**Kick-off: welding robot on a floor track**

Fabrication shops welding long steel frames need one robot to serve several tables. We will build a six-axis arc welding robot on a floor track, complete with torch, wire feeder, wire spool and torch cleaner. Plan for 150 units a year. It is a middle-priced product: cost matters, but not at the expense of weld position.

**Work**
- Reach 1.8 m from the robot's turning axis to the wrist centre, at every height from 0.8 to 1.8 m.
- Carry 8 kg at the tool flange, centred up to 100 mm ahead of it and 50 mm off its axis.
- Turn through 300° to serve both sides.
- Travel 4.5 m at 1 m/s. The three main arm joints must reach 180°/s.
- Return to a taught point within 0.5 mm, track included.
- Run two shifts a day.

**Site**
- Everything fixed to the floor fits a strip 7 m by 1.2 m. Moving equipment may overhang inside the fenced cell.
- Total mass is at most 1.7 t.
- The floor may be 15 mm out of level.
- Dust and splashes: IP54.

**Safety**
- Every axis holds its load when power fails.
- An overrun at 1 m/s is caught at both track ends, even with the drive still pushing.

**Interfaces**
- The controller and welding source stand in their own cabinets. We receive 200 V three-phase servo power with 90 V and 24 V auxiliary supplies, 350 A welding current, gas and air.
- The torch cable is 30 mm thick and must not catch on clamps or workpieces.
- Wire comes on standard 15 kg spools with a 52 mm bore.

We are a machine builder. Our milling tables take 2 m at most. We can cut and harden plain gears, but cannot grind their flanks or cut angled gear pairs.

# The design

## What the reach and the load ask for

I take a lower arm of 840 mm, a 195 mm rise at the elbow and a forearm of 1,100 mm, with the shoulder 75 mm ahead of the turning axis. Fully stretched, that gives 75 + 840 + √(195² + 1,100²) = 2,032 mm.

The arm's own weight sets the torques. I estimate 24 kg for the lower arm (about half of it the casting, the rest reducer parts and leads), 28 kg for the elbow, 12 kg for feeder, bracket and cables, 17 kg for the forearm and 3 kg for the wrist head.

- **J3, forearm level:** the payload asks 8 × 9.81 × 1.275 m = 100 N m. Own weight brings the estimate to 265 N m.
- **J2, full stretch:** 265 + 68 × 9.81 × 0.84 + 24 × 9.81 × 0.4 ≈ 920 N m.
- **J5:** 8 × 9.81 × 0.182 m = 14.3 N m from the payload.
- **J6:** 8 × 9.81 × 0.05 m = 3.9 N m.

## Choices that fix the layout

| Question | Chosen | Alternative | Why it loses |
|---|---|---|---|
| Robot height | Pedestal, foot at 960 mm | Robot straight on the carriage at 300 mm | The shoulder is then at 750 mm, and reach at 1.8 m height falls to 1,727 mm |
| Track drive | Rack and pinion | 32 mm ball screw | Over 5.5 m it whirls below 300 rpm even with both ends fixed; 1 m/s at 32 mm lead needs 1,875 rpm |
| Straight guides | Loose 2 m bars, milled, then aligned on resin | Milling the welded bed | Our tables take 2 m |
| Bed beams | 100 × 140 box, 6 mm wall | 12 mm wall | Adds about 230 kg, more than the mass reserve |
| J1 gearing | Spur and hypoid pairs round a hollow hub | Closed-centre cycloidal reducer, as on J2 | Leads would have to go round the outside through 340° |
| Torch cable | Through forearm and wrist | Over the forearm | It would sweep past the clamps |

## Keeping six metres straight without a long mill

Seven sleepers stand 925 mm apart on levelling feet. Each foot has two M16 jack screws and a hold-down stud, and moves 10 mm up or down.

Welding pulls the bed, so its beams carry no precision faces. Six guide bars have milled shoulders for the size 30 rails; the right-hand ones also carry the rack. A straight-edge jig and a laser set them on 2 mm of resin after the bed is levelled.

The rack comes in six lengths of 106 teeth, 999.03 mm each. Each ends in the middle of a gap, so the lengths butt in pitch.

The 24-tooth, module 3 pinion has a 72 mm pitch diameter. The motor's 8 N m through 10:1 gives 80 / 0.036 = 2.2 kN. About 520 kg moves and the motor's rotor counts for some 120 kg more, so 2 kN accelerates it at about 3.1 m/s².

At an overrun, kinetic energy is 260 J. A drive still pushing with its peak of 240 / 0.036 = 6.7 kN over the 50 mm stroke adds 330 J, and the motor's rotor about 60 J (½ × 0.0015 kg m² × (278 rad/s)²). That makes about 650 J. Two 330 J absorbers at each end would take 660 J, but only if they shared it almost evenly. So each of the two is a 680 J one, 45 mm thick, which takes the whole overrun alone. It leaves 680 − 330 − 60 = 290 J for the moving mass, enough for 580 kg.

To stop 650 J in 50 mm asks 13 kN on average and some 16.3 kN at the peak. With all of it on one absorber, each of its four M6 screws takes 4.1 kN. The end plate's ear is 161 mm wide and 20 mm thick at its root, 82 mm below the absorber, and sees about 125 MPa there; S235 yields at 235 MPa.

## A stiff pedestal

The column is a 250 mm square box with 10 mm walls, 618 mm long. J2's 1,250 N m peak tilts its top by 0.00004 rad, or 0.08 mm at full reach. A 150 mm column of the same wall would sway 0.4 mm, five times as much, under the same torque.

## Six joints and their drives

Torques are in N m at the joint. Peaks are held by amplifier current limits.

| Axis | Need | Motor and ratio | Rated / peak | Brake at joint, before losses |
|---|---|---|---|---|
| J1 | Acceleration only | 2.5 kW, 135:1 | 700 / 1,500 | 2,700 |
| J2 | 920 | 2.5 kW, 126:1 | 500 / 1,250 | 2,520 |
| J3 | 265 | 1 kW, 126:1 | 250 / 625 | 819 |
| J4 | 14.3, plus off-centre own weight | 0.4 kW, 60:1 | 53 / 110 | 90 |
| J5 | 14.3, plus head | 0.2 kW, 60:1 | 27 / 55 | 48 |
| J6 | 3.9 | 0.2 kW, 36:1 | 12 / 18 | 29 |

J2 and J3 use bought cycloidal reducers with their own main bearings, so the arm needs no second cheek. Eleven M10 screws on an 82 mm circle hold the arm to J2. The peak asks 1,250 / 0.041 = 30 kN of friction. At 25 kN a screw and a friction of 0.15, they give 41 kN.

I fit no balancer. J2 therefore works above its long-life rating at full stretch, with only about 330 N m left for upward acceleration.

J1, J4 and the tool flange turn on crossed roller bearings with open centres. The J5 bearing sits on one side only, which leaves the cable's way open. The torch cable passes a 58 mm bore at J4, a 53 mm guide pipe and a 50 mm flange. The J5 and J6 motors lie beside it in the forearm's front casting.

## Pieces, materials and processes

| Family | Material | Process and what it asks |
|---|---|---|
| Bed, pedestal | S235 | Sawn or laser-cut and welded; the pedestal's ends are faced afterwards |
| Guide bars | S235 | Milled and drilled loose |
| Carriage plate | S235, 25 mm | Laser-cut; seats milled on both sides |
| Track covers, drive box, motor apron | DC01 | Laser-cut and bent, inside radius 1.5 times thickness |
| Base, J1 gear case | Cast iron | Sand cast; 2 mm stock on machined faces |
| Turret | Ductile iron | Sand cast, milled from four sides |
| Lower arm, elbow, forearm, wrist castings | Aluminium A356 | Sand cast; cored where hollow |
| Joint hubs, bearing rings | C45 | Turned and drilled |
| Tool flange | 42CrMo4 | Turned and drilled |
| Spur gears | 16MnCr5 | Hobbed, case hardened, bores ground |
| Two motor hoods, elbow cover | ABS | Injection moulded, 2.5 to 3 mm walls |
| Harness clamps, battery lid, forearm hatch | PA12 | Laser-sintered, no tooling |
| Torch adapter, wire guide arm | Phenolic laminate | Turned; sawn. Both insulate live parts |

An iron lower arm with the same walls would add about 20 kg and 78 N m at J2. The total of 998 N m then leaves almost nothing of the motor's continuous 8 × 126 = 1,008 N m even before losses.

Moulds for three covers are a heavy outlay at 150 sets a year. They must be spread over several years.

Hypoid and bevel pairs are bought as lapped sets. Motors, reducers, bearings, rails, rack, torch, feeder and cleaner are also bought.

## Leads that must twist and roll

A drag chain brings the supply along the bed. Seven leads rise through the J1 pipe. Nothing grips them between the base clamp and the turret, so nearly 1 m shares the 170° turn each way. The harness then loops outside J2 and follows the lower arm in slit clamps.

The live welding wire runs from the turret's spool to the feeder in a 2 m conduit. Its worst pose needs an estimated 1.93 m, which leaves little spare. Before release its path has to be measured over the whole range of J2 and J3, and a longer conduit fitted if it pulls tight.

## Building and reaching it again

1. Weld and level the bed, set the guide bars, then fit rails, blocks and rack.
2. Add the carriage, track drive and pedestal.
3. Build J1 into the base, then fit turret, J2 and lower arm.
4. Add the elbow, forearm and wrist, laying the wrist motors' leads in their slit bush before the forearm's front casting goes on, and shimming the wrist pinions before their motors go on.
5. Thread the rest of the harness, fill the oil, set the zeros and add the welding equipment.

The J1 motor draws back 64 mm and lifts out to the front while its gears stay set. The back of the track's drive box comes off for service. A 1.5 l lubricator feeds the four guide blocks and the pinion.

## Check against the brief

| Target | Verdict |
|---|---|
| Reach 1.8 m from 0.8 to 1.8 m height | Met toward the tables on either side: 1,935 mm at the worst height. Straight ahead along the track the cleaner stands up to 1.4 m high, so low reaches there are to be tested. A straight arm would run into it; the raised-elbow pose has to be worked out, and the cleaner set lower or aside if the elbow touches it |
| 8 kg payload | Met within peak torques by estimate; J2 and J3 exceed their long-life ratings at full stretch |
| 300° turn | Met: 340°, with the arm raised or folded where it passes the cleaner |
| 4.5 m at 1 m/s | Met: 5,005 mm; 1 m/s needs about 2,650 motor rpm |
| Main joints 180°/s | Met by gearing: 210, 210 and 220°/s. Lifting at full stretch at 180°/s asks J2 for 920 × 3.14 = 2.9 kW from a 2.5 kW motor, so only in bursts; to be tested |
| Return within 0.5 mm | To be tested. J1's spur play gives 0.06 mm at full reach; rack play is 0.25 mm before the mesh is closed up. Each 0.01 mm of play in J1's hypoid mesh, at about 72 mm radius, adds 0.28 mm at full reach, so its shimming decides the result |
| Two shifts | To be tested; long work at full reach shortens the J2 reducer's life, which is rated for 6,000 hours at 500 N m and 15 rpm. The life of J2 and J3 has to be worked out from the torques and speeds of a real shift; if it falls short, they need larger reducers, or J2 a balancer |
| Strip 7 × 1.2 m | Met: 6,280 × 1,084 mm. The cleaner overhangs the near buffers by 0.6 m |
| 1.7 t | Met: 1,410 kg in the specification; the drawn pieces add up to about 1.5 t |
| 15 mm floor error | Met: 20 mm total adjustment |
| IP54 | To be tested; seals, gaskets and cable bushes are fitted |
| Hold without power | Met by calculation; every servo motor has a spring brake |
| Overrun at 1 m/s | Not shown yet: about 650 J, on an estimated moving mass, against the 680 J that either of the two absorbers takes alone. The loaded carriage must be weighed; above 580 kg it needs larger absorbers. A run into both ends is still to be tested |
| Supplies | Met: 200 V motors with 90 V brakes, 24 V auxiliaries, 350 A torch, gas and air connections |
| 30 mm torch cable | It fits: the smallest bore is 44 mm, in the torch adapter. Snagging is to be tested, as the cable is enclosed along the forearm tube and through the flange but open beside the wrist |
| 15 kg spool, 52 mm bore | Met: the hub is 51.6 mm across |
| Middle price | Not costed; bought parts, castings and moulds must be priced at 150 units a year |

Other trade-offs remain:

- With the torch cable fitted, the controller keeps J5 within ±140° and J6 within ±270°.
- J5 motion also turns J6's gearing. Both at full speed in the adverse sense would ask 6,570 rpm of a 5,000 rpm motor, so the controller holds both to 75% when they run together in that sense, which asks 4,930 rpm.
- Missed: fixed end stops on J1 and J3, which have only pads for optional hard stops. A runaway would tear the welding and motor leads, so both need fixed end stops as standard before release. J1's pad and striker holes lie side by side with the arm straight ahead, so one of them must move to the opposite side to leave J1 its 300°, and the striker must pass the gear case, whose top lies 6 mm under the turret. At full stretch and 210°/s the arm carries about 0.9 kJ (½ × 130 kg m² × (3.67 rad/s)²). J1's rotor adds about 0.2 kJ (½ × 0.0015 kg m² × (495 rad/s)²), and a drive still pushing with 1,500 N m another 0.2 kJ over a 20 mm stroke at 130 mm radius. Over that stroke the 1.3 kJ ask 65 kN, more than the pad's four M8 screws hold by friction. J2 has a stop pin, but it is sized for the 11 kN of the drive's peak. At 210°/s the arm brings at least 0.7 kJ to it (½ × 110 kg m² × (3.67 rad/s)²), which even over the whole 6 mm of its rubber sleeve is some 120 kN, so a runaway would break through it. Stroke, screws and castings have to be worked out for all three joints, and so has the range that J3 will lose. The model has none of this yet.
- Unground spur flanks may cost noise and accuracy. The first hardened sets must be measured and run, and ground gears bought if they are too loud or too loose.

design.py (build123d, millimetres) builds the pieces and their assembly, and ends with product, the parts list, where each made piece names the folder of its shop programs. Part 1 of 6:

FILE: design.py
"""Six-axis hollow-wrist arc welding robot on a rack-driven floor track, with torch, feeder, spool and torch cleaner.

The track is drawn in the shop's frame and runs along y. Each link of the arm has a frame of its own
on its joint: X forward, Y to the robot's left, Z up.
"""

import functools
import math
from bisect import bisect
from collections import Counter
from itertools import accumulate

from build123d import *
from build123d.topology import SkipClean


# ---------------------------------------------------------------- axes and pose
MOUNT = 960  # the robot's foot above the floor
SHOULDER = (75, 450)  # J2, ahead of J1 and above the foot
LOWER_ARM = 840
ELBOW_RISE = 195
FOREARM = 1100
FLANGE = 75
LEAN, DIP, BEND = -30, 7, 60  # lower arm from upright, forearm below level, wrist
J4_SLANT = 30  # the J4 motor points down to the left

SHOP = Location()
BASE = Pos(0, 0, MOUNT) * Rot(0, 0, -90)
ARM = BASE * Pos(SHOULDER[0], 0, SHOULDER[1]) * Rot(0, LEAN, 0)
ELBOW = ARM * Pos(0, 0, LOWER_ARM) * Rot(0, DIP - LEAN, 0)
FORE = ELBOW * Pos(0, 0, ELBOW_RISE)
WRIST = FORE * Pos(FOREARM, 0, 0)
HEAD = WRIST * Rot(0, BEND, 0)

# ---------------------------------------------------------------- standards
PITCH = {3: 0.5, 4: 0.7, 5: 0.8, 6: 1, 8: 1.25, 10: 1.5, 12: 1.75, 16: 2}
CLEAR = {3: 3.4, 4: 4.5, 5: 5.5, 6: 6.6, 8: 9, 10: 11, 12: 13.5, 16: 17.5}
CAP = {3: (5.5, 2.5), 4: (7, 3), 5: (8.5, 4), 6: (10, 5), 8: (13, 6), 10: (16, 8), 12: (18, 10), 16: (24, 14)}  # ISO 4762: head, key
SINK = {3: 6, 4: 8, 5: 9.5, 6: 11, 8: 14, 10: 17.5, 12: 20, 16: 26}  # counterbores
BUTTON = {3: (5.7, 1.65, 2), 4: (7.6, 2.2, 2.5), 5: (9.5, 2.75, 3), 6: (10.5, 3.3, 4)}  # ISO 7380: head, height, key
KEYS = {8: (2, 2, 1.2), 10: (3, 3, 1.8), 14: (5, 5, 3), 16: (5, 5, 3), 18: (6, 6, 3.5), 22: (6, 6, 3.5), 25: (8, 7, 4)}  # DIN 6885 by shaft: width, height, depth
STOCK = 2  # on cast faces that are machined
LEAD = 0.5  # lead-in chamfer
PIN_PLACE = 0.02  # the zone in which the holes of the arm's dowel pairs lie
EDGE = 0.3  # cut edges that a hand meets are broken so far before they are coated
PASSAGE, SUNK = 5, 0.3  # for oil and grease; a plug below its face
CLINCH_HOLE = 8.7  # for an M6 self-clinching nut
GASKET, GASKET_SQUEEZED = 1, 0.8  # flat rubber, free and fitted
DRAFT = 0.012  # of moulded walls
O = (0, 0)
CUT = Mode.SUBTRACT

# ---------------------------------------------------------------- drawing aids
# A feature is given by an axis ("X", "Y", "Z" or a plane), its place across that axis ((y, z), (x, z) or (x, y)),
# and the two levels between which it runs. A cut runs from the side that the tool comes from.
FEATURES, OPEN = {}, []


def piece(build):
    """Builds a piece once, and keeps the list of its features."""

    @functools.cache
    def built(*sizes):
        OPEN.append([])
        shape = build(*sizes)
        FEATURES[id(shape)] = OPEN.pop()
        return shape

    return built


def note(kind, **sizes):
    OPEN[-1].append(dict(kind=kind, **sizes))


def level(axis, h):
    if isinstance(axis, Plane):
        return axis.offset(h)
    return {"X": Plane.YZ.offset(h), "Y": Plane.XZ.offset(-h), "Z": Plane.XY.offset(h)}[axis]


def point(axis, at, h):
    return level(axis, h).from_local_coords((*at, 0))


def way(axis, sense=1):
    return (point(axis, O, 1) - point(axis, O, 0)) * math.copysign(1, sense)


def spot(axis, at, h, sense=1, spin=0):
    """The place of a round piece whose own z runs along the axis, or against it."""
    return Plane(point(axis, at, h), level(axis, 0).x_dir, way(axis, sense)).location * Rot(0, 0, spin)


def polar(r, angle, about=O):
    return about[0] + r * math.cos(math.radians(angle)), about[1] + r * math.sin(math.radians(angle))


def circle_of(count, pcd, about=O):
    return [polar(pcd / 2, (k + 0.5) * 360 / count, about) for k in range(count)]


def grid(us, vs):
    return [(u, v) for u in us for v in vs]


def moved_by(places, about):
    return [(u + about[0], v + about[1]) for u, v in places]


def disc(d, at=O):
    return Face(Wire.make_circle(d / 2, Plane((*at, 0))))


def outline(corners, r=0):
    """A polygon with round corners; a third number gives a corner a radius of its own."""
    spots, runs = [Vector(*c[:2]) for c in corners], []
    for k, (here, corner) in enumerate(zip(spots, corners)):
        radius = corner[2] if len(corner) > 2 else r
        back, on = (spots[k - 1] - here).normalized(), (spots[(k + 1) % len(spots)] - here).normalized()
        half = math.acos(back.dot(on)) / 2
        reach = radius / math.tan(half)
        runs.append((here + back * reach, here + (back + on).normalized() * (radius / math.sin(half) - radius), here + on * reach))
    edges = []
    for run, after in zip(runs, runs[1:] + runs[:1]):
        if (run[0] - run[2]).length > 1e-6:
            edges.append(Edge.make_three_point_arc(*run))
        if (run[2] - after[0]).length > 1e-6:
            edges.append(Edge.make_line(run[2], after[0]))
    return Face(Wire(edges))


def rect(u0, u1, v0, v1, r=0):
    return outline([(u0, v0), (u1, v0), (u1, v1), (u0, v1)], r)


def square(side, r=0, at=O):
    return rect(at[0] - side / 2, at[0] + side / 2, at[1] - side / 2, at[1] + side / 2, r)


def cornered(u0, u1, v0, v1, c, r=0):
    """A rectangle with its corners cut off."""
    return outline([(u0 + c, v0), (u1 - c, v0), (u1, v0 + c), (u1, v1 - c), (u1 - c, v1), (u0 + c, v1), (u0, v1 - c), (u0, v0 + c)], r)


def octagon(flats, r=0):
    return outline(circle_of(8, flats / math.cos(math.pi / 8)), r)


def pear(a, ra, b, rb):
    """Two circles and their tangents."""
    along = math.degrees(math.atan2(b[1] - a[1], b[0] - a[0]))
    side = math.degrees(math.acos((ra - rb) / math.dist(a, b)))
    one, two = [polar(ra, along + t, a) for t in (side, 180, -side)], [polar(rb, along + t, b) for t in (-side, 0, side)]
    return Face(Wire([Edge.make_three_point_arc(*one), Edge.make_line(one[2], two[0]), Edge.make_three_point_arc(*two), Edge.make_line(two[2], one[0])]))


def prism(axis, face, a, b):
    return Solid.extrude(level(axis, a).location * face, way(axis) * (b - a))


def slab(axis, face, a, b, mode=Mode.ADD, r=0):
    """Extrudes one outline or several; r rounds the edges at both ends."""
    solids = [prism(axis, f, a, b) for f in (face if isinstance(face, list) else [face])]
    if r:
        solids = [s.fillet(r, [e for e in s.edges() if abs((e @ 1 - e @ 0).dot(way(axis))) < 1e-6]) for s in solids]
    add(solids, mode=mode)


def rod(axis, at, d, a, b, mode=Mode.ADD, r=0):
    slab(axis, [disc(d, p) for p in (at if isinstance(at, list) else [at])], a, b, mode, r)


def lofted(axis, sections, ruled=True):
    return Solid.make_loft([level(axis, h).location * face.outer_wire() for h, face in sections], ruled)


def chamfered(steps):
    """(diameter, z, chamfer) corners as (radius, z) points."""
    spots, out = [Vector(s[0] / 2, s[1]) for s in steps], []
    for k, (here, step) in enumerate(zip(spots, steps)):
        beside = (spots[k - 1], spots[(k + 1) % len(spots)])
        out += [here + (p - here).normalized() * step[2] for p in beside] if len(step) > 2 else [here]
    return [(p.X, p.Y) for p in out]


def revolved(steps):
    return Solid.revolve(Face(Wire.make_polygon([(r, 0, z) for r, z in chamfered(steps)])), 360, Axis.Z)


def turned(steps):
    """A body of revolution about z."""
    note("turned", profile=chamfered(steps))
    add(revolved(steps))


def as_cast(builder):
    """The casting is complete here; what follows is machined."""
    note("casting", shape=builder.part)


def moulded(axis, parting, outside, room, *notches):
    """A cover: the cavity forms its outside, the core the room in it. The parting steps up round each notch in its rim."""
    note("moulding", axis=axis, parting=parting, outside=outside, room=room, notches=notches)
    add(outside)
    add([room, *notches], mode=CUT)


def blended(room, axis, parting, r):
    """Rounds the corners in which a cover's walls meet on its inside."""
    sides = {}
    for face in room.faces():
        for edge in face.edges():
            sides.setdefault(edge, []).append(face.normal_at(edge @ 0.5))
    inside = lambda edge: max((edge @ t).dot(way(axis)) for t in (0, 1)) > parting + r
    return room.solid().fillet(r, [e for e, (n, m) in sides.items() if n.get_angle(m) > 20 and inside(e)])


def sink_into(axis, places, a, b, steps):
    tool = revolved([(s[0], -s[1]) for s in steps])
    add([spot(axis, p, a, a - b) * tool for p in places], mode=CUT)


def pocket(axis, face, a, b):
    note("pocket", axis=axis, face=face, a=a, b=b)
    slab(axis, face, a, b, CUT)


def bore(axis, at, d, a, b):
    pocket(axis, disc(d, at), a, b)


def seat(axis, at, d, a, b):
    """A finished bore with a lead-in."""
    note("seat", axis=axis, at=at, d=d, a=a, b=b)
    sink_into(axis, [at], a, b, [(0, 0), (d + 2 * LEAD, 0), (d, LEAD), (d, abs(b - a)), (0, abs(b - a))])


def holes(axis, places, d, a, b, ream=False):
    """Drilled through, or flat-bottomed where they end in metal."""
    note("holes", axis=axis, places=places, d=d, a=a, b=b, ream=ream)
    rod(axis, list(places), d, a, b, CUT)


def screw_holes(axis, places, m, a, b, head=None):
    """Clearance holes, counterbored down to the level head."""
    if head is not None:
        holes(axis, places, SINK[m], a, head)
    holes(axis, places, CLEAR[m], a if head is None else head, b)


def tapped(axis, places, m, a, b, through=False):
    note("tapped", axis=axis, places=places, m=m, a=a, b=b, through=through)
    deep, core = abs(b - a), m - PITCH[m]
    drilled = deep + 2 * PITCH[m]
    end = [(0, deep)] if through else [(core, deep), (core, drilled), (0, drilled + 0.18 * core)]
    sink_into(axis, places, a, b, [(0, 0), (m, 0), (m, deep), *end])


def port(axis, at, m, a, b):
    """Tapped for a screw plug, and drilled on into the room that lies at the level b."""
    end = a + math.copysign(m + 2, b - a)
    tapped(axis, [at], m, a, end)
    holes(axis, [at], PASSAGE, end, b)


def pin_holes(axis, places, d, a, b):
    holes(axis, places, d, a, b, ream=True)


def zero_mark(axis, at, face):
    """A drilled dimple in a rim, which faces its fellow when the joint is at its zero"""
    floor = face - math.copysign(1.4, face)
    note("mark", axis=axis, places=[at], d=3, a=face, b=floor)
    sink_into(axis, [at], face, floor, [(0, 0), (3, 0), (3, 0.5), (0, 1.4)])


def rebate(wall, edge, top, floor, long):
    """A step along y, open from the wall to the edge."""
    note("rebate", axis="Z", wall=wall, edge=edge, a=top, b=floor, long=long)
    slab("Z", rect(*sorted((wall, edge)), 0, long), top, floor, CUT)


def window(axis, face, a, b):
    note("window", axis=axis, face=face, a=a, b=b)
    slab(axis, face, a, b, CUT)


def broken(blank, normal, folds=()):
    """Chamfers the outline of a flat blank on both of its sides, but not along its folds, each given by a point and the way across it."""
    lies_in = lambda edge, at, across: all(abs((edge @ t - at).dot(across)) < 1e-6 for t in (0, 1))
    free = [e for e in blank.edges() if lies_in(e, e @ 0, normal) and not any(lies_in(e, *fold) for fold in folds)]
    return blank.chamfer(EDGE, None, free) if free else blank


def plate(axis, face, a, b, dressed=False):
    """Cut from plate to this outline; dressed breaks its edges."""
    note("plate", axis=axis, face=face, a=a, b=b)
    blank = prism(axis, face, a, b)
    add(broken(blank, way(axis)) if dressed else blank)


def bar(axis, at, w, h, a, b, wall=0):
    """A sawn length of flat bar or box tube; w and h across the axis."""
    note("bar", axis=axis, at=at, w=w, h=h, a=a, b=b, wall=wall)
    for inset, mode in ((0, Mode.ADD), (wall, CUT))[: 1 + bool(wall)]:
        slab(axis, rect(at[0] - w / 2 + inset, at[0] + w / 2 - inset, at[1] - h / 2 + inset, at[1] + h / 2 - inset, 2 * wall - inset), a, b, mode)


def folded(t, inward, *facets, dressed=()):
    """Bent sheet, t thick and with an inside radius of 1.5 t, from the corners of its faces.

    inward is the side of the first face on which the metal lies. Each further face is
    (number of the face that it hangs on, corners), and its first two corners are the fold. dressed lists the faces whose edges are broken.
    """
    r, corners = 1.5 * t, [[Vector(p) for p in f] for f in (facets[0], *(f[1] for f in facets[1:]))]
    normal = (corners[0][1] - corners[0][0]).cross(corners[0][2] - corners[0][1]).normalized()
    normals, folds = [normal * math.copysign(1, normal.dot(Vector(inward)))], []
    for child, (parent, _) in enumerate(facets[1:], 1):
        origin, along = corners[child][0], (corners[child][1] - corners[child][0]).normalized()
        into = [sum(corners[k], Vector()) / len(corners[k]) - origin for k in (parent, child)]
        back, on = [(v - along * v.dot(along)).normalized() for v in into]
        hinge, angle = on.cross(back).normalized(), 180 - on.get_angle(back)
        normals.append(normals[parent].rotate(Axis((0, 0, 0), hinge), angle))
        up = on.dot(normals[parent]) > 0
        setback = (r + t * up) * math.tan(math.radians(angle) / 2)
        folds.append(dict(parent=parent, child=child, along=along, back=back, on=on, hinge=hinge, angle=angle, up=up, start=origin + back * setback, end=origin + on * setback))
    for f in folds:
        corners[f["parent"]], corners[f["child"]] = clipped(corners[f["parent"]], f["start"], f["back"]), clipped(corners[f["child"]], f["end"], f["on"])
    solids = [Solid.extrude(Face(Wire.make_polygon(c)), n * t) for c, n in zip(corners, normals)]
    for k in dressed:
        solids[k] = broken(solids[k], normals[k], [(f["start"], f["back"]) if f["parent"] == k else (f["end"], f["on"]) for f in folds if k in (f["parent"], f["child"])])
    for f in folds:
        spans = [[(p - o).dot(f["along"]) for p in corners[k] if abs((p - o).dot(v)) < 1e-6] for k, o, v in ((f["parent"], f["start"], f["back"]), (f["child"], f["end"], f["on"]))]
        f["ends"] = a, b = [f["start"] + f["along"] * s for s in (max(map(min, spans)), min(map(max, spans)))]
        n = normals[f["parent"]]
        section = Face(Wire.make_polygon([a, b, b + n * t, a + n * t]))
        if f["parent"] in dressed and f["child"] in dressed:
            section = section.chamfer_2d(EDGE, EDGE, section.vertices())
        solids.append(Solid.revolve(section, f["angle"], Axis(a + n * (r + t if f["up"] else -r), f["hinge"])))
    note("folded", t=t, r=r, corners=corners, normals=normals, folds=folds)
    add(solids[0].fuse(*solids[1:]))


def clipped(corners, origin, keep):
    out = []
    for p, q in zip(corners, corners[1:] + corners[:1]):
        a, b = (p - origin).dot(keep), (q - origin).dot(keep)
        out += [p] * (a > -1e-6) + ([p + (q - p) * (a / (a - b))] if min(a, b) < -1e-6 and max(a, b) > 1e-6 else [])
    return out


def profile_faces(axis, bends, a, b):
    """The faces of a bent section that runs along the axis from a to b."""
    faces = [[point(axis, p, a), point(axis, p, b), point(axis, q, b), point(axis, q, a)] for p, q in zip(bends, bends[1:])]
    return faces[0], *enumerate(faces[1:])


def teeth(module, count, a, b):
    """Involute teeth, 20 degrees, with one tooth on +x."""
    backlash = min(0.05 * module, 0.05)
    note("teeth", module=module, count=count, a=a, b=b, backlash=backlash)
    base, root, tip = module * count / 2 * math.cos(math.radians(20)), module * (count / 2 - 1.25), module * (count / 2 + 1)
    involute = lambda r: math.tan(math.acos(base / r)) - math.acos(base / r)
    half = lambda r: math.degrees((math.pi / 2 - backlash / module) / count + involute(module * count / 2) - involute(max(r, base)))
    foot = max(base, root)
    radii, edges = (foot, (foot + tip) / 2, tip), []
    for k in range(count):
        mid, step = 360 * k / count, 360 / count
        for side in (-1, 1):
            edges.append(Edge.make_three_point_arc(*(polar(r, mid + side * half(r)) for r in radii)))
            if root < base:
                edges.append(Edge.make_line(*(polar(r, mid + side * half(r)) for r in (root, base))))
        edges.append(Edge.make_three_point_arc(*(polar(tip, mid + side * half(tip)) for side in (-1, 0, 1))))
        edges.append(Edge.make_three_point_arc(*(polar(root, mid + t) for t in (half(root), step / 2, step - half(root)))))
    slab("Z", Face(Wire.make_circle(tip + 1), [Wire(edges)]), a, b, CUT)


def keyway(shaft, a, b):
    """In a hub, toward +x."""
    w, h, deep = KEYS[shaft]
    top = shaft / 2 - deep + h + 0.2
    note("keyway", w=w, top=top, a=a, b=b)
    slab("Z", rect(0, top, -w / 2, w / 2), a, b, CUT)


def key_outline(shaft, length, middle=0, grip=0):
    half = (KEYS[shaft][0] - grip) / 2
    return rect(-half, half, middle - length / 2, middle + length / 2, half)


def key_seat(shaft, length, middle):
    """In a shaft, toward +x; P9, so that it grips its key."""
    slab("X", key_outline(shaft, length, middle, 0.02), shaft / 2 - KEYS[shaft][2], shaft / 2 + 1, CUT)


def eased(rows, count):
    """Rows at even steps, on curves that pass through the given ones and never overshoot them."""
    steps = [math.hypot(b[0] - a[0], max(abs(v - u) for u, v in zip(a[1:5], b[1:5]))) for a, b in zip(rows, rows[1:])]
    rates = [[(v - u) / h for u, v in zip(a, b)] for a, b, h in zip(rows, rows[1:], steps)]
    slopes = [rates[0], *([2 * p * q / (p + q) if p * q > 0 else 0 for p, q in zip(a, b)] for a, b in zip(rates, rates[1:])), rates[-1]]
    out = []
    for i in range(count):
        s, k = i * sum(steps) / (count - 1), 0
        while k < len(steps) - 1 and s > steps[k]:
            s, k = s - steps[k], k + 1
        t, h = s / steps[k], steps[k]
        out.append([(1 + 2 * t) * (1 - t) ** 2 * a + t * (1 - t) ** 2 * h * p + t * t * (3 - 2 * t) * b + t * t * (t - 1) * h * q for a, b, p, q in zip(rows[k], rows[k + 1], slopes[k], slopes[k + 1])])
    return out


def oval(u0, u1, v0, v1, mid, above, below):
    """A section that is widest at v = mid; above and below say how full each half is: 2 an ellipse, 6 nearly square."""
    u, half, edges = (u0 + u1) / 2, (u1 - u0) / 2, []
    for high, power in ((v1 - mid, above), (v0 - mid, below)):
        turns = [k * math.pi / 400 for k in range(401)]
        fine = [Vector(u + half * math.copysign(abs(math.cos(t)) ** (2 / power), math.cos(t)), mid + (high * math.sin(t) ** (2 / power) if 0 < k < 400 else 0)) for k, t in enumerate(turns)]
        run = [0, *accumulate((b - a).length for a, b in zip(fine, fine[1:]))]
        spots = [(bisect(run, s := run[-1] * k / 12) - 1, s) for k in range(1, 12)]
        points = [fine[0], *(fine[i] + (fine[i + 1] - fine[i]) * ((s - run[i]) / (run[i + 1] - run[i])) for i, s in spots), fine[-1]]
        edges.append(Edge.make_spline(points, [Vector(0, math.copysign(run[-1] / 12, s * high)) for s in (1, -1)], parameters=list(range(13)), scale=False))
    return Face(Wire(edges))


def flowing(axis, rows, section, count):
    """A smooth solid through rows of (level, sizes of the section)."""
    return lofted(axis, [(row[0], section(*row[1:])) for row in eased(rows, count)], ruled=False)


# ---------------------------------------------------------------- standard parts
def hex_socket(key, top, deep):
    slab("Z", outline(circle_of(6, key / math.cos(math.pi / 6))), top - deep, top, CUT)


@piece
def make_cap_screw(m, length):
    head, key = CAP[m]
    with BuildPart() as p:
        turned([(0, -length), (m, -length, 0.1 * m), (m, 0), (head, 0), (head, m, 0.08 * m), (0, m)])
        hex_socket(key, m, 0.55 * m)
    return p.part


@piece
def make_button_screw(m, length):
    head, high, key = BUTTON[m]
    with BuildPart() as p:
        turned([(0, -length), (m, -length, 0.1 * m), (m, 0), (head, 0), (head, 0.15 * high), (0.85 * head, 0.45 * high), (1.3 * key, high), (0, high)])
        hex_socket(key, high, 0.6 * high)
    return p.part


@piece
def make_plug(m, length):
    with BuildPart() as p:
        turned([(0, -length), (m, -length, 0.6), (m, 0), (0, 0)])
        hex_socket(m / 2, 0, 0.4 * min(length, m))
    return p.part


@piece
def make_breather(m, length):
    """A screw plug with a bore, behind which a filter disc passes air but no oil mist or dust."""
    with BuildPart() as p:
        turned([(m / 4, -length), (m, -length, 0.6), (m, 0), (m / 4, 0)])
        hex_socket(m / 2, 0, 0.4 * min(length, m))
    return p.part


@piece
def make_lock_nut(m, outside, high, face):
    """Round, with four slots for a hook spanner: z = 0 on the face that clamps."""
    with BuildPart() as p:
        turned([(m, 0), (face, 0), (outside, 0.15 * high), (outside, high, LEAD), (m, high)])
        slab("Z", [Rot(0, 0, t) * rect(0.44 * outside, outside, -m / 8, m / 8) for t in range(0, 360, 90)], 0, high, CUT)
    return p.part


@piece
def make_ring(bore_d, outside, thick):
    with BuildPart() as p:
        turned([(bore_d, 0), (outside, 0), (outside, thick), (bore_d, thick)])
    return p.part


@piece
def make_nut(m, flats, high):
    with BuildPart() as p:
        slab("Z", outline(circle_of(6, flats / math.cos(math.pi / 6))), 0, high)
        rod("Z", O, m, 0, high, CUT)
    return p.part


@piece
def make_clinch_nut():
    with BuildPart() as p:
        turned([(6, -0.9), (CLINCH_HOLE, -0.9), (CLINCH_HOLE, 0), (11, 0), (11, 4), (6, 4)])
    return p.part


@piece
def make_grommet(hole, bore_d, sheet, ways=(O,)):
    """z = 0 on the sheet's outer face."""
    flange, barb = hole + 5, hole + 1.6
    with BuildPart() as p:
        turned([(0, 2), (flange, 2, 1), (flange, 0), (hole, 0), (hole, -sheet), (barb, -sheet), (hole - 1, -sheet - 2), (0, -sheet - 2)])
        rod("Z", list(ways), bore_d, 2, -sheet - 2, CUT)
    return p.part


BUSH_T, BUSH_GRIP, SLIT = 10, 0.6, 0.5


@piece
def make_cable_bush(outside, leads, *closed):
    """Rubber, with a way for each lead, given as (d, radius, angle); the leads go in through slits"""
    face = disc(outside)
    for d, r, angle in leads:
        face = face - disc(d, polar(r, angle)) - Rot(0, 0, angle) * rect(r, outside, -SLIT / 2, SLIT / 2)
    with BuildPart() as p:
        plate("Z", face.face(), 0, BUSH_T)
        for d in closed:
            window("Z", disc(d), BUSH_T, 0)
    return p.part


@piece
def make_gasket(outside, opening, bolts, m):
    """Flat rubber round an opening, each given by its sides and corner radius"""
    with BuildPart() as p:
        plate("Z", rect(*outside), 0, GASKET)
        window("Z", rect(*opening), GASKET, 0)
        screw_holes("Z", bolts, m, GASKET, 0)
    return p.part


CLIP_EYE, CLIP_T = (-11, 4.3), 1.8


@piece
def make_tube_clip():
    """Rubber-lined P-clip for a 4 mm tube that runs along y; its screw is at the origin."""
    with BuildPart() as p:
        slab("Z", outline([(CLIP_EYE[0], -6), (6, -6, 4.8), (6, 6, 4.8), (CLIP_EYE[0], 6)]), 0, CLIP_T)
        rod("Y", CLIP_EYE, 8.5, -7, 7)
        rod("Y", CLIP_EYE, 4, -7, 7, CUT)
        rod("Z", O, 5.3, 0, CLIP_T, CUT)
    return p.part


LUG_T, LUG_END = 1.2, (0, 22, 3.7)
TOOTHED = (5.3, 10, 0.6)  # the washer that bites into the metal under each earth lug


@piece
def make_earth_lug():
    with BuildPart() as p:
        slab("Z", pear(O, 5.5, (0, 12), 3), 0, LUG_T)
        rod("Y", (0, LUG_END[2]), 7, 11, LUG_END[1])
        rod("Z", O, 5.3, 0, LUG_T, CUT)
    return p.part


@piece
def make_dowel(d, length):
    with BuildPart() as p:
        turned([(0, 0), (d, 0, 0.1 * d), (d, length, 0.1 * d), (0, length)])
    return p.part


@piece
def make_diamond_pin(d, length, shank):
    """Its shank is pressed in; its head has a pilot's play and is relieved to two lands, toward +y and -y"""
    with BuildPart() as p:
        add(make_dowel(d, length))
        head = disc(d - 0.04) & outline([(0.35 * d, 0), (0, 0.85 * d), (-0.35 * d, 0), (0, -0.85 * d)])
        slab("Z", (disc(2 * d) - head).face(), shank, length, CUT)
    return p.part


@piece
def make_key(shaft, length):
    """Lies in its seat in a shaft along z."""
    with BuildPart() as p:
        slab("X", key_outline(shaft, length), shaft / 2 - KEYS[shaft][2], shaft / 2 - KEYS[shaft][2] + KEYS[shaft][1])
    return p.part


@piece
def make_ball_ring(size, outer):
    d, od, w = size
    split = d + 0.325 * (od - d)
    with BuildPart() as p:
        turned([(split + 0.5, 0), (od, 0, 0.3), (od, w, 0.3), (split + 0.5, w)] if outer else [(d, 0), (split, 0), (split, w), (d, w)])
    return p.part


@piece
def make_roller_ring(size, outer):
    """One ring of a crossed roller bearing; the rollers are one ridge on the inner ring."""
    d, od, w = size
    mid, h = (d + od) / 2, 0.25 * w
    track = lambda x, tip: [(x, w), (x, w / 2 + h), (tip, w / 2), (x, w / 2 - h), (x, 0)]
    with BuildPart() as p:
        turned([(od, 0, 0.4), (od, w, 0.4), *track(mid + 0.5, mid + 0.5 + 2 * h)] if outer else [(d, 0, 0.4), (d, w, 0.4), *track(mid - 0.5, mid + 2 * h)])
    return p.part


@piece
def make_thrust_ring(size, fixed):
    """The housing washer of an axial needle bearing, or the cage that runs on it."""
    d, od, washer, cage = size
    hole, rim, a, b = (d + 0.3, od, 0, washer) if fixed else (d, od - 0.4, washer + 0.03, washer + cage)
    with BuildPart() as p:
        turned([(hole, a), (rim, a), (rim, b), (hole, b)])
    return p.part


@piece
def make_lip_seal(size):
    """The closed side is at z = width."""
    d, od, w = size
    band = (od - d) / 2
    with BuildPart() as p:
        turned([(od, 0, 0.3), (od, w), (d + 0.3 * band, w), (d, 0.4 * w), (d, 0.2 * w), (d + 0.6 * band, 0.2 * w), (d + 0.8 * band, 0.7 * w), (od - 0.6 * band, 0.7 * w), (od - 0.6 * band, 0)])
    return p.part


@piece
def make_o_ring(d, cord):
    with BuildPart() as p:
        Torus((d + cord) / 2, cord / 2)
    return p.part


def screws(frame, axis, places, h, sense, screw):
    """Copies with their heads at level h, pointing along the axis or against it."""
    return [frame * spot(axis, p, h, sense) * screw for p in places]


# ---------------------------------------------------------------- servo motors: flange face at z = 0, shaft along +z
# frame, flange thickness, pilot, pilot height, screw circle, screw, shaft, shaft length, key length, stator end, brake end, overall length
MOTORS = {
    "main": (130, 14, 110, 5, 145, 8, 22, 55, 20, 118, 160, 205),
    "elbow": (90, 10, 80, 5, 100, 6, 16, 36, 20, 92, 128, 160),
    "roll": (60, 8, 50, 3, 70, 4, 14, 31, 10, 68, 96, 120),
    "wrist": (40, 6, 30, 2.5, 46, 3, 8, 23, 8, 76, 104, 125),
}
END_THREADS = {"main": 6, "elbow": 5, "roll": 5, "wrist": 3}  # in the shaft's end
SHAFT_SHOULDERS = {"main": (28, 6), "roll": (18, 4), "wrist": (12, 3)}  # diameter and level, where a pinion's hub bears
CORDS, SQUEEZED = {"main": 2, "elbow": 2, "roll": 1, "wrist": 1}, 0.78  # O-rings round the pilots, and what is left of their height
CORNER_FLAT = Plane((0, 0, 0), (-1, 1, 0), (1, 1, 0))
ANGLED_PLUG, ANGLED_PLUG_D = (68.5, 43, -147), 26  # the end of the J1 motor's M23 plug, beside the line of the flange's screw


def motor_bolts(size, about=O, turn=45):
    return [polar(MOTORS[size][4] / 2, turn + 90 * k, about) for k in range(4)]


def motor_key(size):
    """How far the middle of the key stands from the flange."""
    return MOTORS[size][7] - MOTORS[size][8] / 2 - 1


def motor_seat(size, axis, at, face, end):
    """The bore for a motor's pilot, with a recess for its O-ring."""
    pilot, cord = MOTORS[size][2], CORDS[size]
    floor = face + math.copysign(SQUEEZED * cord, end - face)
    bore(axis, at, pilot + 2.7 * cord, face, floor)
    seat(axis, at, pilot, floor, end)


def motor_o_ring(size):
    return Pos(0, 0, SQUEEZED * CORDS[size] / 2)


@piece
def make_stator(size, angled=False):
    frame, thick, pilot, high, _, screw, shaft, _, _, end, _, _ = MOTORS[size]
    with BuildPart() as p:
        slab("Z", cornered(-frame / 2, frame / 2, -frame / 2, frame / 2, 0.07 * frame), -thick, 0)
        slab("Z", octagon(frame - 2, 0.04 * frame), -end, -thick)
        rod("Z", O, pilot - 0.04, 0, high)
        rod("Z", O, 0.56 * frame, -end, -thick - 2, CUT)
        rod("Z", O, SHAFT_SHOULDERS.get(size, (shaft,))[0] + 0.1, -thick - 2, high, CUT)
        screw_holes("Z", motor_bolts(size), screw, 0, -thick)
        if angled:  # power and brake socket with its plug, which points to the rear
            rod(CORNER_FLAT, (-15, -0.78 * end), 20, frame / 2 - 2, 79)
            rod("Z", ANGLED_PLUG[:2], ANGLED_PLUG_D, -0.65 * end, ANGLED_PLUG[2], r=2)
        elif frame > 60:  # power and brake socket with its plug
            slab("X", square(0.26 * frame, 3, (0, -0.78 * end)), frame / 2 - 2, frame / 2 + 4)
            rod("X", (0, -0.78 * end), 0.22 * frame, frame / 2, 0.68 * frame)
    return p.part


@piece
def make_rotor(size):
    frame, thick, _, _, _, _, shaft, out, key, end, brake, _ = MOTORS[size]
    drum = 0.56 * frame - 1.5
    with BuildPart() as p:
        turned([(0, out), (shaft, out, LEAD), (shaft, -thick - 2.2), (drum, -thick - 2.2), (drum, 4 - end), (shaft, 4 - end), (shaft, -end - 1), (drum, -end - 1), (drum, -end - 5), (shaft, -end - 5), (shaft, -brake - 6), (0, -brake - 6)])
        if size in SHAFT_SHOULDERS:
            rod("Z", O, SHAFT_SHOULDERS[size][0], -thick - 2.2, SHAFT_SHOULDERS[size][1])
        key_seat(shaft, key, motor_key(size))
        tapped("Z", [O], END_THREADS[size], out, out - min(3 * END_THREADS[size], 15))
    return p.part


@piece
def make_brake(size):
    frame, _, _, _, _, _, shaft, _, _, end, brake, _ = MOTORS[size]
    with BuildPart() as p:
        slab("Z", octagon(frame - 3, 0.04 * frame), -brake, -end)
        rod("Z", O, 0.56 * frame, -end - 5.2, -end, CUT)
        rod("Z", O, shaft + 0.1, -brake, -end, CUT)
    return p.part


@piece
def make_encoder(size):
    frame, _, _, _, _, _, shaft, _, _, _, brake, length = MOTORS[size]
    lid, cap = brake + 0.07 * frame, max(0.62 * frame, 32)
    with BuildPart() as p:
        slab("Z", octagon(frame - 2, 0.04 * frame), -lid, -brake)
        add(lofted("Z", [(-lid, octagon(cap, 3)), (2 - length, octagon(cap - 3, 3)), (-length, octagon(cap - 7, 2))]))
        if frame > 60:
            rod("Z", [polar(cap / 2 + 2, 45 + 90 * k) for k in range(4)], 0.09 * frame, -lid - 0.1 * frame, -lid)
            rod("X", (0, (-lid - length) / 2), 16, 0, cap / 2 + 16)  # signal plug
        rod("Z", O, shaft + 2, -brake - 7, -brake, CUT)
    return p.part


# ---------------------------------------------------------------- cycloidal reducers: z = 0 on the housing's face, +z toward the arm
# flange, flange thickness, body, depth behind the flange, output level, screw circle, screw, output circle, output screw, output pilot, motor, motor level
REDUCERS = {
    "J2": (165, 22, 137, 20, 41, 151, 6, 82, 10, 50, "main", -32),
    "J3": (136, 20, 112, 18, 43, 124, 5, 64, 8, 40, "elbow", -47),
}
REDUCER_RATIO = 126
REDUCER_TORQUES = {"J2": (500, 1250), "J3": (250, 625)}  # N m: for 6000 hours at 15 rpm, and for starting, stopping and holding
CASE_SCREWS, OUTPUT_HOLES, DOWEL_DEEP = 16, 12, 10
SEAL_CORD, DRAW_SEAT, CASE_SPIGOT = 2, 7, 11


def output_dowels(joint, about=O):
    """The pilot centres the arm, so one diamond pin is enough to clock it."""
    return circle_of(OUTPUT_HOLES, REDUCERS[joint][7], about)[:1]


def output_screws(joint, about=O):
    return [at for at in circle_of(OUTPUT_HOLES, REDUCERS[joint][7], about) if at not in output_dowels(joint, about)]


def output_pin(joint):
    """The pin's place, with its lands across the radius."""
    return spot("Z", *output_dowels(joint), REDUCERS[joint][4] - DOWEL_DEEP, 1, 180 / OUTPUT_HOLES)


@piece
def make_reducer_case(joint):
    flange, thick, body, _, out, pcd, screw = REDUCERS[joint][:7]
    with BuildPart() as p:
        groove = [(body - 0.04, -7), (body - 3.2, -7), (body - 3.2, -4.2), (body - 0.04, -4.2)]
        turned([(body - 0.04, -CASE_SPIGOT, 1), *groove, (body - 0.04, 0), (flange, 0, LEAD), (flange, thick, 1), (body, thick), (body, out - 3, 1), (body - 16, out - 3), (body - 16, thick - 2), (body - 26, thick - 2), (body - 26, 0), (body - 16, 0), (body - 16, -CASE_SPIGOT)])
        screw_holes("Z", circle_of(CASE_SCREWS, pcd), screw, thick, 0)
    return p.part


@piece
def make_reducer_output(joint):
    _, thick, body, spigot, out, _, _, _, screw, pilot = REDUCERS[joint][:10]
    hollow = MOTORS[REDUCERS[joint][10]][6] + 14.4
    with BuildPart() as p:
        turned([(hollow, -spigot), (body - 16.2, -spigot), (body - 16.2, -0.1), (body - 26.2, -0.1), (body - 26.2, thick - 1.9), (body - 16.2, thick - 1.9), (body - 16.2, out, LEAD), (pilot - 0.04, out), (pilot - 0.04, out + 4, LEAD), (0, out + 4), (0, out - 3), (hollow, out - 3)])
        tapped("Z", output_screws(joint), screw, out, out - 1.5 * screw - 4)
        holes("Z", output_dowels(joint), screw, out, out - DOWEL_DEEP)
    return p.part


@piece
def make_reducer_input(joint):
    """Keyed to the motor's shaft and drawn on by a screw: z = 0 at the motor's flange."""
    out, motor, at = REDUCERS[joint][4], *REDUCERS[joint][10:]
    shaft, length = MOTORS[motor][6:8]
    with BuildPart() as p:
        turned([(shaft + 0.02, 10, LEAD), (shaft + 14, 10), (shaft + 14, length + 6), (18, length + 6), (18, out - at - 5), (0, out - at - 5), (0, length), (shaft + 0.02, length)])
        keyway(shaft, 10, length)
        screw_holes("Z", [O], END_THREADS[motor], out - at - 5, length, length + DRAW_SEAT)
    return p.part


# ---------------------------------------------------------------- output bearings, each under a ring that holds its seal
# Shims under the ring gears and behind the tapered bearings set mesh and preload; they are counted into the pieces they lie on
# Liquid gasket seals the joint faces of the oil rooms, and thread locker holds the cap screws, which are class 12.9; neither is drawn
SPIGOTS = {"J1": 1.5, "J4": 1.5, "J5": -1, "J6": 1.5}  # the ring's spigot in the bearing's bore; the thin J5 ring is centred round its bearing instead
NIP = 0.2  # the gap under a ring's flange, so that its screws clamp the split outer ring
SEAT_PLAY = {"J1": 0.05, "J4": 0.04, "J5": 0.03, "J6": 0.03}  # H7
R6, N7, K6, K5 = 0.035, 0.02, 0.008, 0.006  # grip of the seats of the pinions' drawn cup, roller and ball bearings, and of their shafts
# bearing, seal, ring diameter, ring height, screw circle, screws, screw
OUTPUTS = {
    "J1": ((120, 180, 25), (150, 180, 12), 224, 26, 210, 12, 6),
    "J4": ((90, 130, 16), (110, 130, 8), 160, 14, 146, 12, 5),
    "J5": ((70, 86, 8), (75, 85, 4), 110, 6, 97, 6, 3),
    "J6": ((60, 76, 8), (66, 76, 5), 96, 9, 86, 8, 3),
}
J1_NECK = (196, 14)  # the J1 ring steps in above its screws
J1_VENT = ("X", (0, 7.75), -112, -81)  # a breather in the J1 ring vents the air over the bearing
J4_FLATS, J4_LOBE = 144, (-20, 0, 20)  # four flats leave four lobes on the J4 ring, each with three screws


def ring_bolts(joint, about=O):
    if joint == "J4":
        return [polar(OUTPUTS[joint][4] / 2, lobe + t, about) for lobe in range(45, 360, 90) for t in J4_LOBE]
    return circle_of(OUTPUTS[joint][5], OUTPUTS[joint][4], about)


def ring_head(joint):
    """The level of the screws' heads over the bearing's face."""
    return (J1_NECK[1] if joint == "J1" else OUTPUTS[joint][3]) - OUTPUTS[joint][6]


def housing_top(joint):
    """The level of the housing's face over the bearing's."""
    return SPIGOTS[joint] - NIP


@piece
def make_bearing_ring(joint):
    """z = 0 on the bearing's face."""
    (d, od, _), (_, seal, seal_w), outside, high, _, _, screw = OUTPUTS[joint]
    lip, under = (d + 3 * od) / 4 - 1, SPIGOTS[joint]
    pilot = [(od - 0.06, 0, 0.3), (od - 0.06, under)] if under > 0 else [(od + 0.04, 0), (od + 0.04, under, 0.3)]
    rim = [(outside, J1_NECK[1], 0.8), J1_NECK, (J1_NECK[0], high, 1)] if joint == "J1" else [(outside, high, 0.8)]
    with BuildPart() as p:
        turned([(lip, 0), *pilot, (outside, under), *rim, (seal, high, LEAD), (seal, high - seal_w), (lip, high - seal_w)])
        screw_holes("Z", ring_bolts(joint), screw, ring_head(joint) + screw, under, ring_head(joint))
        if joint == "J4":
            for t in range(0, 360, 90):
                pocket("Z", Rot(0, 0, t) * rect(J4_FLATS / 2, J4_FLATS / 2 + 24, -48, 48, 11), high, under - LEAD)
        zero_mark("Y", (0, high - 4), (J4_FLATS if joint == "J4" else rim[-1][0]) / 2)
        if joint == "J1":
            port(*J1_VENT[:2], 6, *J1_VENT[2:])
    return p.part


def bearing_seat(joint, axis, at, face, sense, thread):
    """Faces a housing, bores it for the bearing whose face lies at the level given, and taps it for the ring."""
    (_, od, wide), _, outside, _, _, _, screw = OUTPUTS[joint]
    top = face + sense * housing_top(joint)
    bore(axis, at, outside + 8, top + sense * (STOCK + 1), top)
    seat(axis, at, od + SEAT_PLAY[joint], top, face - sense * wide)
    tapped(axis, ring_bolts(joint, at), screw, top, top - sense * thread)


# ---------------------------------------------------------------- spur stages
# module, pinion teeth, wheel teeth, face width, wheel's shaft
SPURS = {"J1": (2, 24, 90, 22, 22), "J4": (1.25, 32, 48, 12, 18), "wrist": (0.8, 20, 30, 10, 10)}
HYPOID_TEETH = {"J1": (2, 72), "J4": (2, 80), "J5": (1, 40), "J6": (2, 40)}
HYPOIDS = {joint: ring // pinion for joint, (pinion, ring) in HYPOID_TEETH.items()}
BEVEL = 1.2
TIGHT = 0.08  # press fits between turned and bored faces


def centres(stage):
    module, pinion, wheel = SPURS[stage][:3]
    return module * (pinion + wheel) / 2


@piece
def make_gear(module, count, wide, shaft):
    """A plain keyed gear with a ground bore; it is warmed and pressed onto its shaft."""
    tip, hole = module * (count + 2), 0.999 * shaft - 0.005
    with BuildPart() as p:
        turned([(hole, 0, 0.3), (tip, 0, 0.3), (tip, wide, 0.3), (hole, wide, 0.3)])
        teeth(module, count, 0, wide)
        keyway(shaft, 0, wide)
    return p.part


PINION_PROUD = 0.5  # beyond the shaft's end, so that the end washer clamps the pinion
END_WASHERS = {"main": (6.4, 28, 2), "roll": (5.3, 20, 1.5), "wrist": (3.2, 11, 1.5)}


def pinion_end(motor):
    return MOTORS[motor][7] + PINION_PROUD


@piece
def make_clamped_pinion(stage, motor):
    """Slides onto the motor's keyed shaft by hand, and the end screw clamps its hub to the shaft's shoulder: z = 0 at the motor's flange."""
    (module, count, _, wide, _), (shaft, length), (shoulder, start) = SPURS[stage], MOTORS[motor][6:8], SHAFT_SHOULDERS[motor]
    tip, hole, end = module * (count + 2), shaft + 0.02, pinion_end(motor)
    hub = min(shoulder + 6, module * (count - 2.5) - 0.5)  # under the teeth's roots, so that the hob runs out over it
    with BuildPart() as p:
        turned([(hole, start, LEAD), (hub, start, LEAD), (hub, length - wide), (tip, length - wide, 0.3), (tip, end, 0.3), (hole, end, LEAD)])
        teeth(module, count, length - wide, end)
        keyway(shaft, start, end)
    return p.part


def make_spur_wheel(stage):
    return make_gear(SPURS[stage][0], *SPURS[stage][2:])


def stepped(steps, start):
    """A solid shaft from (diameter, end) steps."""
    ends = [start, *(z for _, z in steps)]
    corners = [(d, z) for (d, b), a in zip(steps, ends) for z in (a, b)]
    return [(0, start), (*corners[0], 1), *corners[1:-1], (*corners[-1], LEAD), (0, ends[-1])]


# ---------------------------------------------------------------- track
BED = (-1600, 4400)
BED_LENGTH = BED[1] - BED[0]
BEAM_X, BEAM_W, BEAM_Z = 370, 100, (50, 190)

SLEEPERS = [-1220 + 925 * k for k in range(7)]
SLEEPER_T, PAD_T = 20, 20
FOOT_X, FOOT_STEP = 497, 40  # two jack screws with lock nuts, and between them a stud that holds the sleeper down: 10 mm up or down
JACKS, STUDS = (grid((-FOOT_X, FOOT_X), [y + dy for y in SLEEPERS for dy in steps]) for steps in ((-FOOT_STEP, FOOT_STEP), (0,)))
JACK_LONG, STUD_LONG = 50, 80
ANCHOR_Y = 92
DECK_X, DECK_T, DECK_LENGTH = (-339, 278), 3, 1500
DECK_Z = BEAM_Z[1] + DECK_T
DECK_SEAMS = [BED[0] + DECK_LENGTH * k for k in range(5)]
STRINGER_X, STRINGER_W, DECK_EDGE = (-150, 110, 258), 40, 15  # the deck lies on the left beam and on these
DECK_SCREWS = [y + dy for y in DECK_SEAMS[:-1] for dy in (DECK_EDGE, DECK_LENGTH - DECK_EDGE)]
CROSS_W = 60
CROSS_TUBES = [BED[0] + CROSS_W / 2, *DECK_SEAMS[1:-1], BED[1] - CROSS_W / 2]
TREAD_PITCH = 42
GUIDE_X, GUIDE_Z = 372, 205  # size 30 profile rails
RAIL_W, SHOULDER_HIGH = 28, 5
# When all welding is done and the bed is levelled, a straight-edge jig and a laser set them in line on a layer of resin, and they are screwed down
BAR_LENGTH, BAR_GAP, BEDDING = 2000, 1, 2
BARS = range(0, BED_LENGTH, BAR_LENGTH)  # from the bed's end
BAR_LOW, BAR_HEAD = BEAM_Z[1] + BEDDING, GUIDE_Z - 8
BAR_HOLES = grid((-23, 23), range(60, BAR_LENGTH, 470))  # for sunk screws on either side of the rail
BAR_BOLTS = [(x, BED[0] + start + y) for start in BARS for x, y in BAR_HOLES]
RAIL_SCREWS = range(40, BED_LENGTH, 80)
RAIL_HEAD, BLOCK_TOP = GUIDE_Z + 14, GUIDE_Z + 45
BLOCKS = (-170, 520)
BLOCK_SCREWS = grid((-20, 20), (-20, 20))
RACK_MODULE, RACK_LINE, RACK_BACK, RACK_HIGH = 3, 284, 310, 29
RACK_BOLT_X, RACK_HEAD = 299, 18
RACK_STEP, RACK_TEETH, RACK_LENGTHS = math.pi * RACK_MODULE, 106, 6
RACK_PIECE = RACK_TEETH * RACK_STEP  # a length ends in the middle of a gap, so that the lengths butt in pitch
RACK_HOLES = [(RACK_BOLT_X, RACK_PIECE * (k + 0.5) / 8) for k in range(8)]  # for sunk screws
RACK_PINS = [(RACK_BOLT_X, RACK_PIECE * k / 8) for k in (1, 7)]  # the bar's shoulder lines a length up, so only the first takes a dowel; rack and bar are reamed together once it is set in pitch
COVER_X, COVER_T, COVER_LOW, COVER_SCREW_Z = 338, 2, 130, 155
COVER_SEAMS = (-700, 1000, 2700)
COVER_SHORT, COVER_LONG = COVER_SEAMS[0] - BED[0], COVER_SEAMS[1] - COVER_SEAMS[0]
SPLICE_X, SPLICE_Y = (362, 397), 19
BUFFER_X, BUFFER_Z, BUFFER_STROKE, END_T = 215, 287, 50, 20  # the shock absorbers' stroke lies beyond the travel
BUFFERS, BUFFER_BOLTS, BUFFER_FLANGE = grid((-BUFFER_X, BUFFER_X), (BUFFER_Z,)), grid((-24, 24), (-24, 24)), 10
BUFFER_SCREWS = [at for middle in BUFFERS for at in moved_by(BUFFER_BOLTS, middle)]
LIMIT, SWITCH_BOLTS = (140, 262), grid((0,), (-24, 24))  # a limit switch on each end plate, under the carriage's edge
LIMIT_SCREWS = moved_by([at[::-1] for at in SWITCH_BOLTS], LIMIT)
BED_EARTH = (0, 100)
CHAIN_X, CHAIN_W, CHAIN_H, CHAIN_PITCH, CHAIN_START = -20, 146, 50, 75, -635
CHAIN_SCREWS = grid((CHAIN_X - 40, CHAIN_X + 40), (CHAIN_START + 20,))
CHAIN_HOOD_Y, CHAIN_HOOD_W, CHAIN_HOOD_TOP = (-770, -515), 168, 262
CHAIN_HOOD_SCREWS = grid((CHAIN_X - 97, CHAIN_X + 97), (-735, -550))
CHAIN_TOP, CHAIN_BEND_Y, CHAIN_R = 490, 670, 112
PLUG_HOLE = 110  # lets the robot's plug through
CHAIN_ENTRY, CHAIN_GROMMET = (CHAIN_X, CHAIN_START - 65), (PLUG_HOLE, 70, DECK_T)
SWITCH, SWITCH_TOP = (-272, BED[0] + 150), 254
SWITCH_SCREWS = moved_by(SWITCH_BOLTS, SWITCH)
DECK_NUTS = CHAIN_SCREWS + CHAIN_HOOD_SCREWS + SWITCH_SCREWS

CARRIAGE_X, CARRIAGE_Y, CARRIAGE_Z = 335, (-265, 630), (275, 300)
TOP = CARRIAGE_Z[1]
TRAVEL = (BED[0] + BUFFER_STROKE - CARRIAGE_Y[0], BED[1] - BUFFER_STROKE - CARRIAGE_Y[1])
SKIM = 1  # milled off plates where they seat
BRACKET_X, BRACKET_W, BRACKET_TOP = 347, 120, CARRIAGE_Z[0] + SKIM
BRACKET_SCREWS, BRACKET_HEAD = grid((305,), (-45, 0, 45)), BLOCK_TOP + 14
DRIVE_PLATE_T, DRIVE_SCREWS = 15, grid((-45, 28), (-79, 79))
GEARBOX_Z = TOP + DRIVE_PLATE_T
TRACK_TEETH, TRACK_RATIO = 24, 10
TRACK_DRIVE = (RACK_LINE - RACK_MODULE * TRACK_TEETH / 2, 486)
RACK_STARTS = [(TRACK_DRIVE[1] - BED[0]) % RACK_STEP + RACK_PIECE * k for k in range(RACK_LENGTHS)]  # from the bed's end; a gap lies opposite the pinion
RACK_SCREWS, RACK_DOWELS = ([(x, start + y) for start in RACK_STARTS for x, y in places] for places in (RACK_HOLES, RACK_PINS[:1]))
GEARBOX_HIGH, GEARBOX_PILOT, GEARBOX_PCD, GEARBOX_SHAFT = 125, 70, 115, 25
TRACK_PINION_Z = (208, 238)
BOX_X, BOX_Y, BOX_TOP, BOX_T = 323, (375, 605), 668, 3
BOX_SCREW_X, BOX_FOOT = (-280, 150, 280), 26
BOX_LID = (-240, -60, 430, 580)
BOX_LID_SCREWS = grid((-228, -72), (442, 568))
BOX_SIDE_SCREWS = grid((BOX_Y[1] - 17,), (380, 600))  # the back comes off for work on the drive
BOX_OUTLET, OILER_INLET = (-75, 500), (100, 335)
OUTLET_GROMMET, INLET_GROMMET = (PLUG_HOLE, 58, BOX_T), (20, 15, BOX_T)
METERS, METERS_HIGH = (-150, 470), 22  # the oil's metering block under the box's lid
OIL_WAYS, OIL_CLIPS = [(-150, 545), (140, 430)], [(-229, 200), (229, 200)]  # its lines go down on either side of the chain's hood
METERS_SCREWS = moved_by(grid((-29, 29), (0,)), METERS)
CHAIN_END_SCREWS = grid((CHAIN_X - 88, CHAIN_X + 88), (CHAIN_TOP - 25,))
OILER_X, OILER_SCREWS = 208, grid((150, 266), (505,))
DOG_T, DOG_SCREWS = 5, grid((-308, -292), (287,))
PEDESTAL_FOOT, PEDESTAL_T, PEDESTAL_BOLTS = 470, 20, grid((-200, 200), (-200, 0, 200))
PEDESTAL_SEAT, PEDESTAL_DOWELS = TOP - SKIM, grid((-100, 100), (200,))
PEDESTAL_Z = PEDESTAL_SEAT + PEDESTAL_T - SKIM  # the top of the foot
COLUMN, PEDESTAL_TOP_T = 250, 25
COLUMN_VENT = 120  # in foot and top, which are clamped through it for facing
FOOT, FOOT_T, FOOT_HEAD, FOOT_BOLTS = 343, 18, 14, grid((-149, 149), (-149, 149))
FOOT_DOWELS = [(-149, -112), (149, 112)]
POST_X, POST_Y, POST_W, POST_Z, REACH_Z = 11, -845, 70, (737, 1200), 782
POST_CAP = 8
POST_INLET, POST_GROMMET = (POST_X - 12, REACH_Z + 44), (12, 8, 3)  # for the plug's lead
STAY_T, STAY_SCREWS = 12, grid((POST_X - 74, POST_X + 74), (738, 826))
CLEANER_Y = POST_Y - POST_W / 2 - 10  # the face that carries cleaner and tray
CLEANER_SCREWS, TRAY_SCREWS = grid((POST_X - 50, POST_X + 50), (1042,)), grid((POST_X - 50, POST_X + 50), (1010,))
TRAY_X, TRAY_Z, TRAY_DEEP, TRAY_T = (POST_X - 124, POST_X + 124), (939, 994, 1028), 150, 2.5
BLUE_PLUG = (-10, -855)
BOTTLES = [(-66, -182), (25, -182)]


def cover_screws(length):
    return [-length / 2 + 150, length / 2 - 150]


COVER_MIDDLES = [(BED[0] + COVER_SHORT / 2, COVER_SHORT), *((y + COVER_LONG / 2, COVER_LONG) for y in COVER_SEAMS)]
COVER_SCREWS = [(middle + y, COVER_SCREW_Z) for middle, length in COVER_MIDDLES for y in cover_screws(length)]


@piece
def make_floor_pad():
    with BuildPart() as p:
        plate("Z", rect(-45, 45, -ANCHOR_Y - 20, ANCHOR_Y + 20, 6), 0, PAD_T)
        screw_holes("Z", grid((0,), (-ANCHOR_Y, ANCHOR_Y)), 12, PAD_T, 0)  # for M12 floor anchors
        tapped("Z", [O], 16, PAD_T, 0, True)
    return p.part


@piece
def make_sleeper():
    with BuildPart() as p:
        plate("Z", rect(-530, 530, -70, 70, 8), 0, SLEEPER_T, dressed=True)
        tapped("Z", grid((-FOOT_X, FOOT_X), (-FOOT_STEP, FOOT_STEP)), 16, SLEEPER_T, 0, True)
        screw_holes("Z", grid((-FOOT_X, FOOT_X), (0,)), 16, SLEEPER_T, 0)
    return p.part


@piece
def make_beam(side):
    with BuildPart() as p:
        bar("Y", (0, sum(BEAM_Z) / 2), BEAM_W, BEAM_Z[1] - BEAM_Z[0], *BED, wall=6)
        tapped("X", COVER_SCREWS, 6, side * BEAM_W / 2, side * (BEAM_W / 2 - 6), True)
        tapped("Z", moved_by(BAR_BOLTS, (side * (GUIDE_X - BEAM_X), 0)), 8, BEAM_Z[1], BEAM_Z[1] - 6, True)
    return p.part


@piece
def make_cross_tube():
    with BuildPart() as p:
        bar("X", (0, -40), CROSS_W, 80, BEAM_W / 2 - BEAM_X, BEAM_X - BEAM_W / 2, wall=6)
    return p.part


@piece
def make_stringer():
    with BuildPart() as p:
        bar("Y", (0, -STRINGER_W / 2), STRINGER_W, STRINGER_W, *BED, wall=4)
        tapped("Z", grid((0,), DECK_SCREWS), 5, 0, -4, True)
    return p.part


@piece
def make_guide_bar(side, start=0):
    """The bars on the right are wider and carry the rack too; its holes follow its teeth, so they differ with the bar's start along the bed."""
    inner, outer, top = 280 if side > 0 else 340, 405, GUIDE_Z + SHOULDER_HIGH
    within = lambda places: [(x, y - start) for x, y in places if start < y < start + BAR_LENGTH]
    with BuildPart() as p:
        bar("Y", (side * (inner + outer) / 2, (BAR_LOW + top) / 2), outer - inner, top - BAR_LOW, BAR_GAP / 2, BAR_LENGTH - BAR_GAP / 2)
        for wall, edge in [(GUIDE_X - RAIL_W / 2, outer), (RACK_BACK, inner)][: 1 + (side > 0)]:
            rebate(side * wall, side * edge, top, GUIDE_Z, BAR_LENGTH)
        screw_holes("Z", moved_by(BAR_HOLES, (side * GUIDE_X, 0)), 8, top, BAR_LOW, BAR_HEAD)
        tapped("Z", within(grid((side * GUIDE_X,), RAIL_SCREWS) + RACK_SCREWS * (side > 0)), 8, GUIDE_Z, BAR_LOW, True)
        if side > 0:
            pin_holes("Z", within(RACK_DOWELS), 8, GUIDE_Z, BAR_LOW)
    return p.part


@piece
def make_bedding():
    """It takes up the bow of the beam and what the welds have pulled"""
    with BuildPart() as p:
        slab("Z", rect(-32, 32, *BED), 0, BEDDING)
        rod("Z", BAR_BOLTS, CLEAR[8], 0, BEDDING, CUT)
    return p.part


@piece
def make_end_plate():
    """Between its ears the drag chain's bend runs out over it."""
    top = BUFFER_Z + 34
    ear = lambda s: [(s * (BUFFER_X + 50), GUIDE_Z), (s * (BUFFER_X + 36), top), (s * (BUFFER_X - 36), top), (s * 104, LIMIT[1] + 14), (s * 104, DECK_Z)][::s]
    with BuildPart() as p:
        plate("Y", outline([(-428, BEAM_Z[0] - 8), (428, BEAM_Z[0] - 8), (428, GUIDE_Z), *ear(1), *ear(-1), (-428, GUIDE_Z)], 6), 0, END_T, dressed=True)
        holes("Y", BUFFERS, 26, END_T, 0)
        tapped("Y", BUFFER_SCREWS, 6, END_T, END_T - 13)
        holes("Y", [LIMIT], 12, 0, END_T)
        tapped("Y", LIMIT_SCREWS, 6, 0, 11)
        tapped("Y", [BED_EARTH], 5, END_T, END_T - 9)
    return p.part


@piece
def make_shock_absorber():
    """z = 0 on the end plate's outer face. It is drawn with its rod out; at the end of the stroke the carriage meets the plate."""
    tip = -END_T - BUFFER_STROKE
    with BuildPart() as p:
        turned([(0, tip), (25, tip, 2), (25, tip + 12), (13, tip + 12), (13, 0), (45, 0), (45, 120, 2), (0, 120)])
        slab("Z", square(62, 3), 0, BUFFER_FLANGE)
        screw_holes("Z", BUFFER_BOLTS, 6, BUFFER_FLANGE, 0)
    return p.part


def rail_section(play):
    w = RAIL_W / 2
    half = [(w, 0), (w, 8), (10.25, 11), (10.25, 16), (w, 19), (w, 24), (w - 2, 26)]
    half = [(x + play, z + play * (z > 20)) for x, z in half]
    return outline(half + [(-x, z) for x, z in half[::-1]])


@piece
def make_rail():
    with BuildPart() as p:
        slab("Y", rail_section(0), 0, BED_LENGTH)
        screw_holes("Z", grid((0,), RAIL_SCREWS), 8, 26, 0, RAIL_HEAD - GUIDE_Z)
    return p.part


@piece
def make_guide_block():
    with BuildPart() as p:
        slab("Y", rect(-30, 30, 6, 45, 1), -35, 35)
        slab("Y", rect(-29, 29, 6.5, 43, 2), -49, 49)
        slab("Y", rail_section(0.05), -49, 49, CUT)
        tapped("Z", BLOCK_SCREWS, 8, 45, 33)
    return p.part
